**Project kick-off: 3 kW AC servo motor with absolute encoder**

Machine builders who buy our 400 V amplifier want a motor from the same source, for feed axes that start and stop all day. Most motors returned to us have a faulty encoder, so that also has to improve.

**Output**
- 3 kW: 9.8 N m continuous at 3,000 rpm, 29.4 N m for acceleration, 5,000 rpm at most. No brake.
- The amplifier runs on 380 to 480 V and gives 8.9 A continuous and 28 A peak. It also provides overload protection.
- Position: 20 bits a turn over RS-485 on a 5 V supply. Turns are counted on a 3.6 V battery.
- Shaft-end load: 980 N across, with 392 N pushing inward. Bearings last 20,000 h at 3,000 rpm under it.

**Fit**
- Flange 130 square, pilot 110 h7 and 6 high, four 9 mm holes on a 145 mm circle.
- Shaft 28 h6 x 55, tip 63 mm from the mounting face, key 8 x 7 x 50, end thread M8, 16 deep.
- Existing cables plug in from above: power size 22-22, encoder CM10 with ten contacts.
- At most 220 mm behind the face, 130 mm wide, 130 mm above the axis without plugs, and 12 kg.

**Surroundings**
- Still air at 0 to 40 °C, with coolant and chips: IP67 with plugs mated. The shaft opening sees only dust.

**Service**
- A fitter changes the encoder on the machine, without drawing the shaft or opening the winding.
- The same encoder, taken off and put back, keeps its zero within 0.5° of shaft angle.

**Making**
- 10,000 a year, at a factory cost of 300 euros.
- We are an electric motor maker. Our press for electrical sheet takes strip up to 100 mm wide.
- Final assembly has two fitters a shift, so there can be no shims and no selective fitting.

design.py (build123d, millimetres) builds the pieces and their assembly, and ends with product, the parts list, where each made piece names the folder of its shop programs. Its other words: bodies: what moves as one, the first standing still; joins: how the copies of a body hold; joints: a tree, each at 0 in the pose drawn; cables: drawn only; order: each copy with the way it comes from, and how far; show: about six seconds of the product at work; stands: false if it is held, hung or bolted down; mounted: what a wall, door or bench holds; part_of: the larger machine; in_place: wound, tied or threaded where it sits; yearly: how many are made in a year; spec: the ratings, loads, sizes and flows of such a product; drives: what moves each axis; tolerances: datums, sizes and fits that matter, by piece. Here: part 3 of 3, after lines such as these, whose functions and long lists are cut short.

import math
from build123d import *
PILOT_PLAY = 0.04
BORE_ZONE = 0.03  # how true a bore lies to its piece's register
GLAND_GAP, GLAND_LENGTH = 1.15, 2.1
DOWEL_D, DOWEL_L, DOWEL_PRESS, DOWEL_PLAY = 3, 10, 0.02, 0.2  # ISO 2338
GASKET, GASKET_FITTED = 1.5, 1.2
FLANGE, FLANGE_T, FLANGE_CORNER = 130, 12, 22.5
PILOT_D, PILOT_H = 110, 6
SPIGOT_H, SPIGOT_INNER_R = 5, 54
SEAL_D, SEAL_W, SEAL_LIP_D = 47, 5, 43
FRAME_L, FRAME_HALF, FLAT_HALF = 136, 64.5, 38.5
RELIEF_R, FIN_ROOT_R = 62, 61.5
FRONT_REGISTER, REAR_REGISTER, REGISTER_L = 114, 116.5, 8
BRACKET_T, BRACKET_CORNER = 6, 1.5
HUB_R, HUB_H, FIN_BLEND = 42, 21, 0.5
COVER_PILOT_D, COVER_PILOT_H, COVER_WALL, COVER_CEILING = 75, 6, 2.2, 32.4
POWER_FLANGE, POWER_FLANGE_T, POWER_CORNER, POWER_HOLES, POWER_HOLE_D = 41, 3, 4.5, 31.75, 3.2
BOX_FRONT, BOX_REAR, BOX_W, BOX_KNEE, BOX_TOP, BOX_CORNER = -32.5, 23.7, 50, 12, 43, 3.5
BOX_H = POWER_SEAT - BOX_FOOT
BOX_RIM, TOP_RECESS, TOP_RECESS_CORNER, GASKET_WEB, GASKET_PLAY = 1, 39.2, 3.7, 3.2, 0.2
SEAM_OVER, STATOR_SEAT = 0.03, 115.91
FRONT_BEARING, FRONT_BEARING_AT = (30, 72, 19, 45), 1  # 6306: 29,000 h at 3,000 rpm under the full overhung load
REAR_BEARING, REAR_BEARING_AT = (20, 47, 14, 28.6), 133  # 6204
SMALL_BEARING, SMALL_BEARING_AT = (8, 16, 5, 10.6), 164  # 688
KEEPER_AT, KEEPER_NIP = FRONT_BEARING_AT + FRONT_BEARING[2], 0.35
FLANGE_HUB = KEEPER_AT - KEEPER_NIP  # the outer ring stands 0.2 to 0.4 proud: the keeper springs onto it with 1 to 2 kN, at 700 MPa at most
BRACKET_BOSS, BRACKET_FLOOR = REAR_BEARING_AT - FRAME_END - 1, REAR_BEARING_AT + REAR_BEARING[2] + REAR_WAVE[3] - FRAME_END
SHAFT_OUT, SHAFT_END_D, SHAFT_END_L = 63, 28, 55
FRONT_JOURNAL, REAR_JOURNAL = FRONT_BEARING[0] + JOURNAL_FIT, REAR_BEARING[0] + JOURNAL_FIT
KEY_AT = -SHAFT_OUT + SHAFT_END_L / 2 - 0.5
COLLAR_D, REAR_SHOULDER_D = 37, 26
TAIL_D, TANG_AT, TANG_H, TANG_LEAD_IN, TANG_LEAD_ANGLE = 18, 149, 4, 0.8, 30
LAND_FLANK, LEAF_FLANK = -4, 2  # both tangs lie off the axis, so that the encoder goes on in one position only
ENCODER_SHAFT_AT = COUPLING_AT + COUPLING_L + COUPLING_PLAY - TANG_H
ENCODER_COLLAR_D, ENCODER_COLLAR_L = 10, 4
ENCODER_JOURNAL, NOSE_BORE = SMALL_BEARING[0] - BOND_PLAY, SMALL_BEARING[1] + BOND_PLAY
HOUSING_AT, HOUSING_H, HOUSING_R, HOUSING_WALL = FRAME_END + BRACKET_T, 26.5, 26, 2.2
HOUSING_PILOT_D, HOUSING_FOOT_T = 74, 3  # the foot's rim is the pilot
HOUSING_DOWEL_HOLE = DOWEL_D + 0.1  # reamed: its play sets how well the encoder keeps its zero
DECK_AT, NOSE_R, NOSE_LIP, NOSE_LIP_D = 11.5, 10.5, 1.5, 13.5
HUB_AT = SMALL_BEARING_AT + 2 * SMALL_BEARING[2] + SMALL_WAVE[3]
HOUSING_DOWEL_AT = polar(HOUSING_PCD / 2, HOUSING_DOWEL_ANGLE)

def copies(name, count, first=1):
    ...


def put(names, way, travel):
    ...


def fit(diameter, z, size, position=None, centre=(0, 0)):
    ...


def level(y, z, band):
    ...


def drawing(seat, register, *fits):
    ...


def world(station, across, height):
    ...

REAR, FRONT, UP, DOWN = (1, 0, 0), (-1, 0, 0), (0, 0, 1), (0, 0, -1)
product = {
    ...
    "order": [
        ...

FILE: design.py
        {"group": "encoder", "steps": [
            {"put": ["Encoder housing-1"]}, put("Encoder lamp-1", FRONT, 25), {"put": ["Wire seal-1"], "in_place": "poured"},
            put(["Encoder bearing inner ring-1", "Encoder bearing outer ring-1"], REAR, 20),
            put("Encoder wave washer-1", REAR, 15), put(["Encoder bearing inner ring-2", "Encoder bearing outer ring-2"], REAR, 15),
            put("Encoder shaft-1", FRONT, 30), put("Disc hub-1", REAR, 10), put("Code disc-1", REAR, 10), put("Counter magnet-1", REAR, 10),
            put("@board", REAR, 10), put(copies("Board screw", 3), REAR, 10)]},
        {"group": "coupling", "steps": [{"put": ["Coupling disc-1"]}, put("Coupling spring-1", FRONT, 5), put("Coupling spring-2", REAR, 5)]},
        {"group": "bracket", "steps": [{"put": ["Rear bracket-1"]}, put("Dowel-2", REAR, 25), put("Rear wave washer-1", FRONT, 20)]},
        {"group": "power receptacle", "steps": [{"put": ["Power receptacle-1", *copies("Power contact", 4)]}]},
        {"group": "cover", "steps": [
            {"put": ["Encoder cover-1"]}, put("Encoder gasket-1", UP, 5), put("Encoder receptacle-1", UP, 15),
            put(copies("Encoder receptacle screw", 4), UP, 10)]},
        {"put": ["@wound stator"]}, put("@frame", FRONT, 130), put("Front O-ring-1", FRONT, 10), put("@rotor", FRONT, 150),
        put("Rear O-ring-1", REAR, 10), put("@bracket", REAR, 25), put(copies("Lock washer", 4), REAR, 20), put(copies("Tie bolt", 4), REAR, 165),
        put("Earth terminal-1", UP, 10), put("Earth lock washer-1", UP, 10), put("Earth screw-1", UP, 10),
        put("Box gasket-1", UP, 10), put("Connector box-1", UP, 10),
        put("Power gasket-1", UP, 5), put("@power receptacle", UP, 15),
        *[put([f"Power receptacle screw-{k}", f"Screw O-ring-{k}"], UP, 40) for k in range(1, 5)],
        put("@coupling", REAR, 25), put("@encoder", REAR, 20), put(copies("Encoder screw", 3), REAR, 35), put("Harness plug-1", DOWN, 4),
        put("Cover O-ring-1", REAR, 25), put("@cover", REAR, 30), put(copies("Cover screw", 4), REAR, 15), put("Dust cap-1", UP, 10),
        put("Shaft seal-1", FRONT, 70), put("Key-1", UP, 8),
    ],
    # From the front bearing to the coupling the lengths add up to 0.55 either way, of 1 of end play; to the wave washer, 0.35 of 1.4
    "tolerances": {
        "Frame": drawing((0, RELIEF_R, 0), fit(FRONT_REGISTER, SPIGOT_H, "H6"), fit(STATOR_SEAT, FRAME_L / 2, "H7", BORE_ZONE),
                         fit(REAR_REGISTER, FRAME_L - SPIGOT_H, "H6", BORE_ZONE), level(RELIEF_R, FRAME_L, 0.05),
                         fit(FRONT_REGISTER + 2 * GLAND_GAP, 1, "H8"), fit(REAR_REGISTER + 2 * GLAND_GAP, FRAME_L - 1, "H8")),
        "Front flange": drawing((0, RELIEF_R, FLANGE_T), fit(FRONT_REGISTER - PILOT_PLAY, FLANGE_T + SPIGOT_H / 2, "js6"),
                                fit(FRONT_BEARING[1], FLANGE_T, "JS6", BORE_ZONE), fit(PILOT_D, -PILOT_H / 2, "h7", 0.04),
                                fit(SEAL_D, -PILOT_H / 2, "H8"), level(FRONT_BEARING[1] / 2 - 2, FRONT_BEARING_AT, 0.02),
                                level(FRONT_BEARING[1] / 2 + 2, FLANGE_HUB, 0.02)),
        "Rear bracket": drawing((0, RELIEF_R, 0), fit(REAR_REGISTER - PILOT_PLAY, -SPIGOT_H / 2, "js6"),
                                fit(REAR_BEARING[1], -SPIGOT_H, "H6", BORE_ZONE), fit(HOUSING_PILOT_D, BRACKET_T + 2, "H6", BORE_ZONE),
                                fit(COVER_PILOT_D, HUB_H - 4, "H7"), fit(COVER_PILOT_D + 2 * GLAND_GAP, HUB_H - 1, "H8"),
                                fit(DOWEL_D - DOWEL_PRESS, BRACKET_T / 2, "H7", BORE_ZONE, HOUSING_DOWEL_AT),
                                level(REAR_BEARING[1] / 2 - 2, BRACKET_FLOOR, 0.05), level(HOUSING_PILOT_D / 2 - 2, BRACKET_T, 0.05)),
        "Encoder cover": drawing((0, HUB_R - 2, 0), fit(COVER_PILOT_D - PILOT_PLAY, -COVER_PILOT_H / 2, "js7")),
        "Connector box": {"general": "ISO 2768-mK", "datums": [[0, (BOX_W - BOX_RIM) / 2, 0]],
                          "features": [level(BOX_W / 2 - 2, GASKET_FITTED, 0.05), level(POWER_FLANGE / 2, BOX_H, 0.05),
                                       level(TOP_RECESS / 2 - 1, BOX_H - GASKET_FITTED, 0.05)]},
        "Encoder housing": drawing((0, HOUSING_PILOT_D / 2 - 2, 0), fit(HOUSING_PILOT_D - PILOT_PLAY, HOUSING_FOOT_T / 2, "js6"),
                                   fit(NOSE_BORE, DECK_AT, "JS7", BORE_ZONE), level(NOSE_BORE / 2 - 0.5, SMALL_BEARING_AT - HOUSING_AT, 0.05),
                                   fit(HOUSING_DOWEL_HOLE, HOUSING_FOOT_T / 2, "H7", BORE_ZONE, HOUSING_DOWEL_AT)),
        "Encoder shaft": drawing((0, ENCODER_COLLAR_D / 2 - 0.5, SMALL_BEARING_AT - ENCODER_SHAFT_AT),
                                 fit(ENCODER_JOURNAL, HUB_AT - ENCODER_SHAFT_AT, "js7"), {"at": [TAIL_D / 3, 0, TANG_H], "place": 0.05},
                                 *[{"at": [flank, 0, TANG_H / 2], "place": 0.03} for flank in (LAND_FLANK, LEAF_FLANK)]),
        "Shaft": drawing((0, COLLAR_D / 2 - 2, KEEPER_AT), fit(FRONT_JOURNAL, FLANGE_T, "js5"),
                         fit(REAR_JOURNAL, REAR_BEARING_AT + 7, "js5", 0.015), fit(SHAFT_END_D, KEY_AT, "h6", 0.02),
                         level(REAR_SHOULDER_D / 2 - 1, REAR_BEARING_AT, 0.1), level(TAIL_D / 3, TANG_AT, 0.1),
                         *[level(flank, TANG_AT + TANG_H / 2, 0.03) for flank in (LAND_FLANK, LEAF_FLANK)]),
    },
    "show": [{"move": {"shaft": 90}, "seconds": 0.8}, {"move": {"shaft": -90}, "seconds": 1}, {"move": {"shaft": 1080}, "seconds": 3, "steady": True},
             {"move": {"shaft": 720}, "seconds": 1.2}],
    "stands": False,
    "mounted": ["Front flange-1"],
    "part_of": "servo axis of a machine",
    "spec": {  # IP67 with both plugs mated, but for the shaft, which has a dust seal
        "size": [259, 130, 179], "grams": 10500, "volts": 400, "watts": 3000, "ip": 67, "rpm": 3000, "celsius": [0, 40],
        "mates": [["Front flange-1", "PCD 145"], ["Shaft-1", "M8"]],
        "loads": [{"joint": "shaft", "newton_metres": 29.4},
                  {"on": "Shaft-1", "newtons": 980, "way": [0, 0, -1], "at": world(-SHAFT_OUT, 0, 0)},
                  {"on": "Shaft-1", "newtons": 392, "way": [1, 0, 0], "at": world(-SHAFT_OUT, 0, 0)}],
    },
}
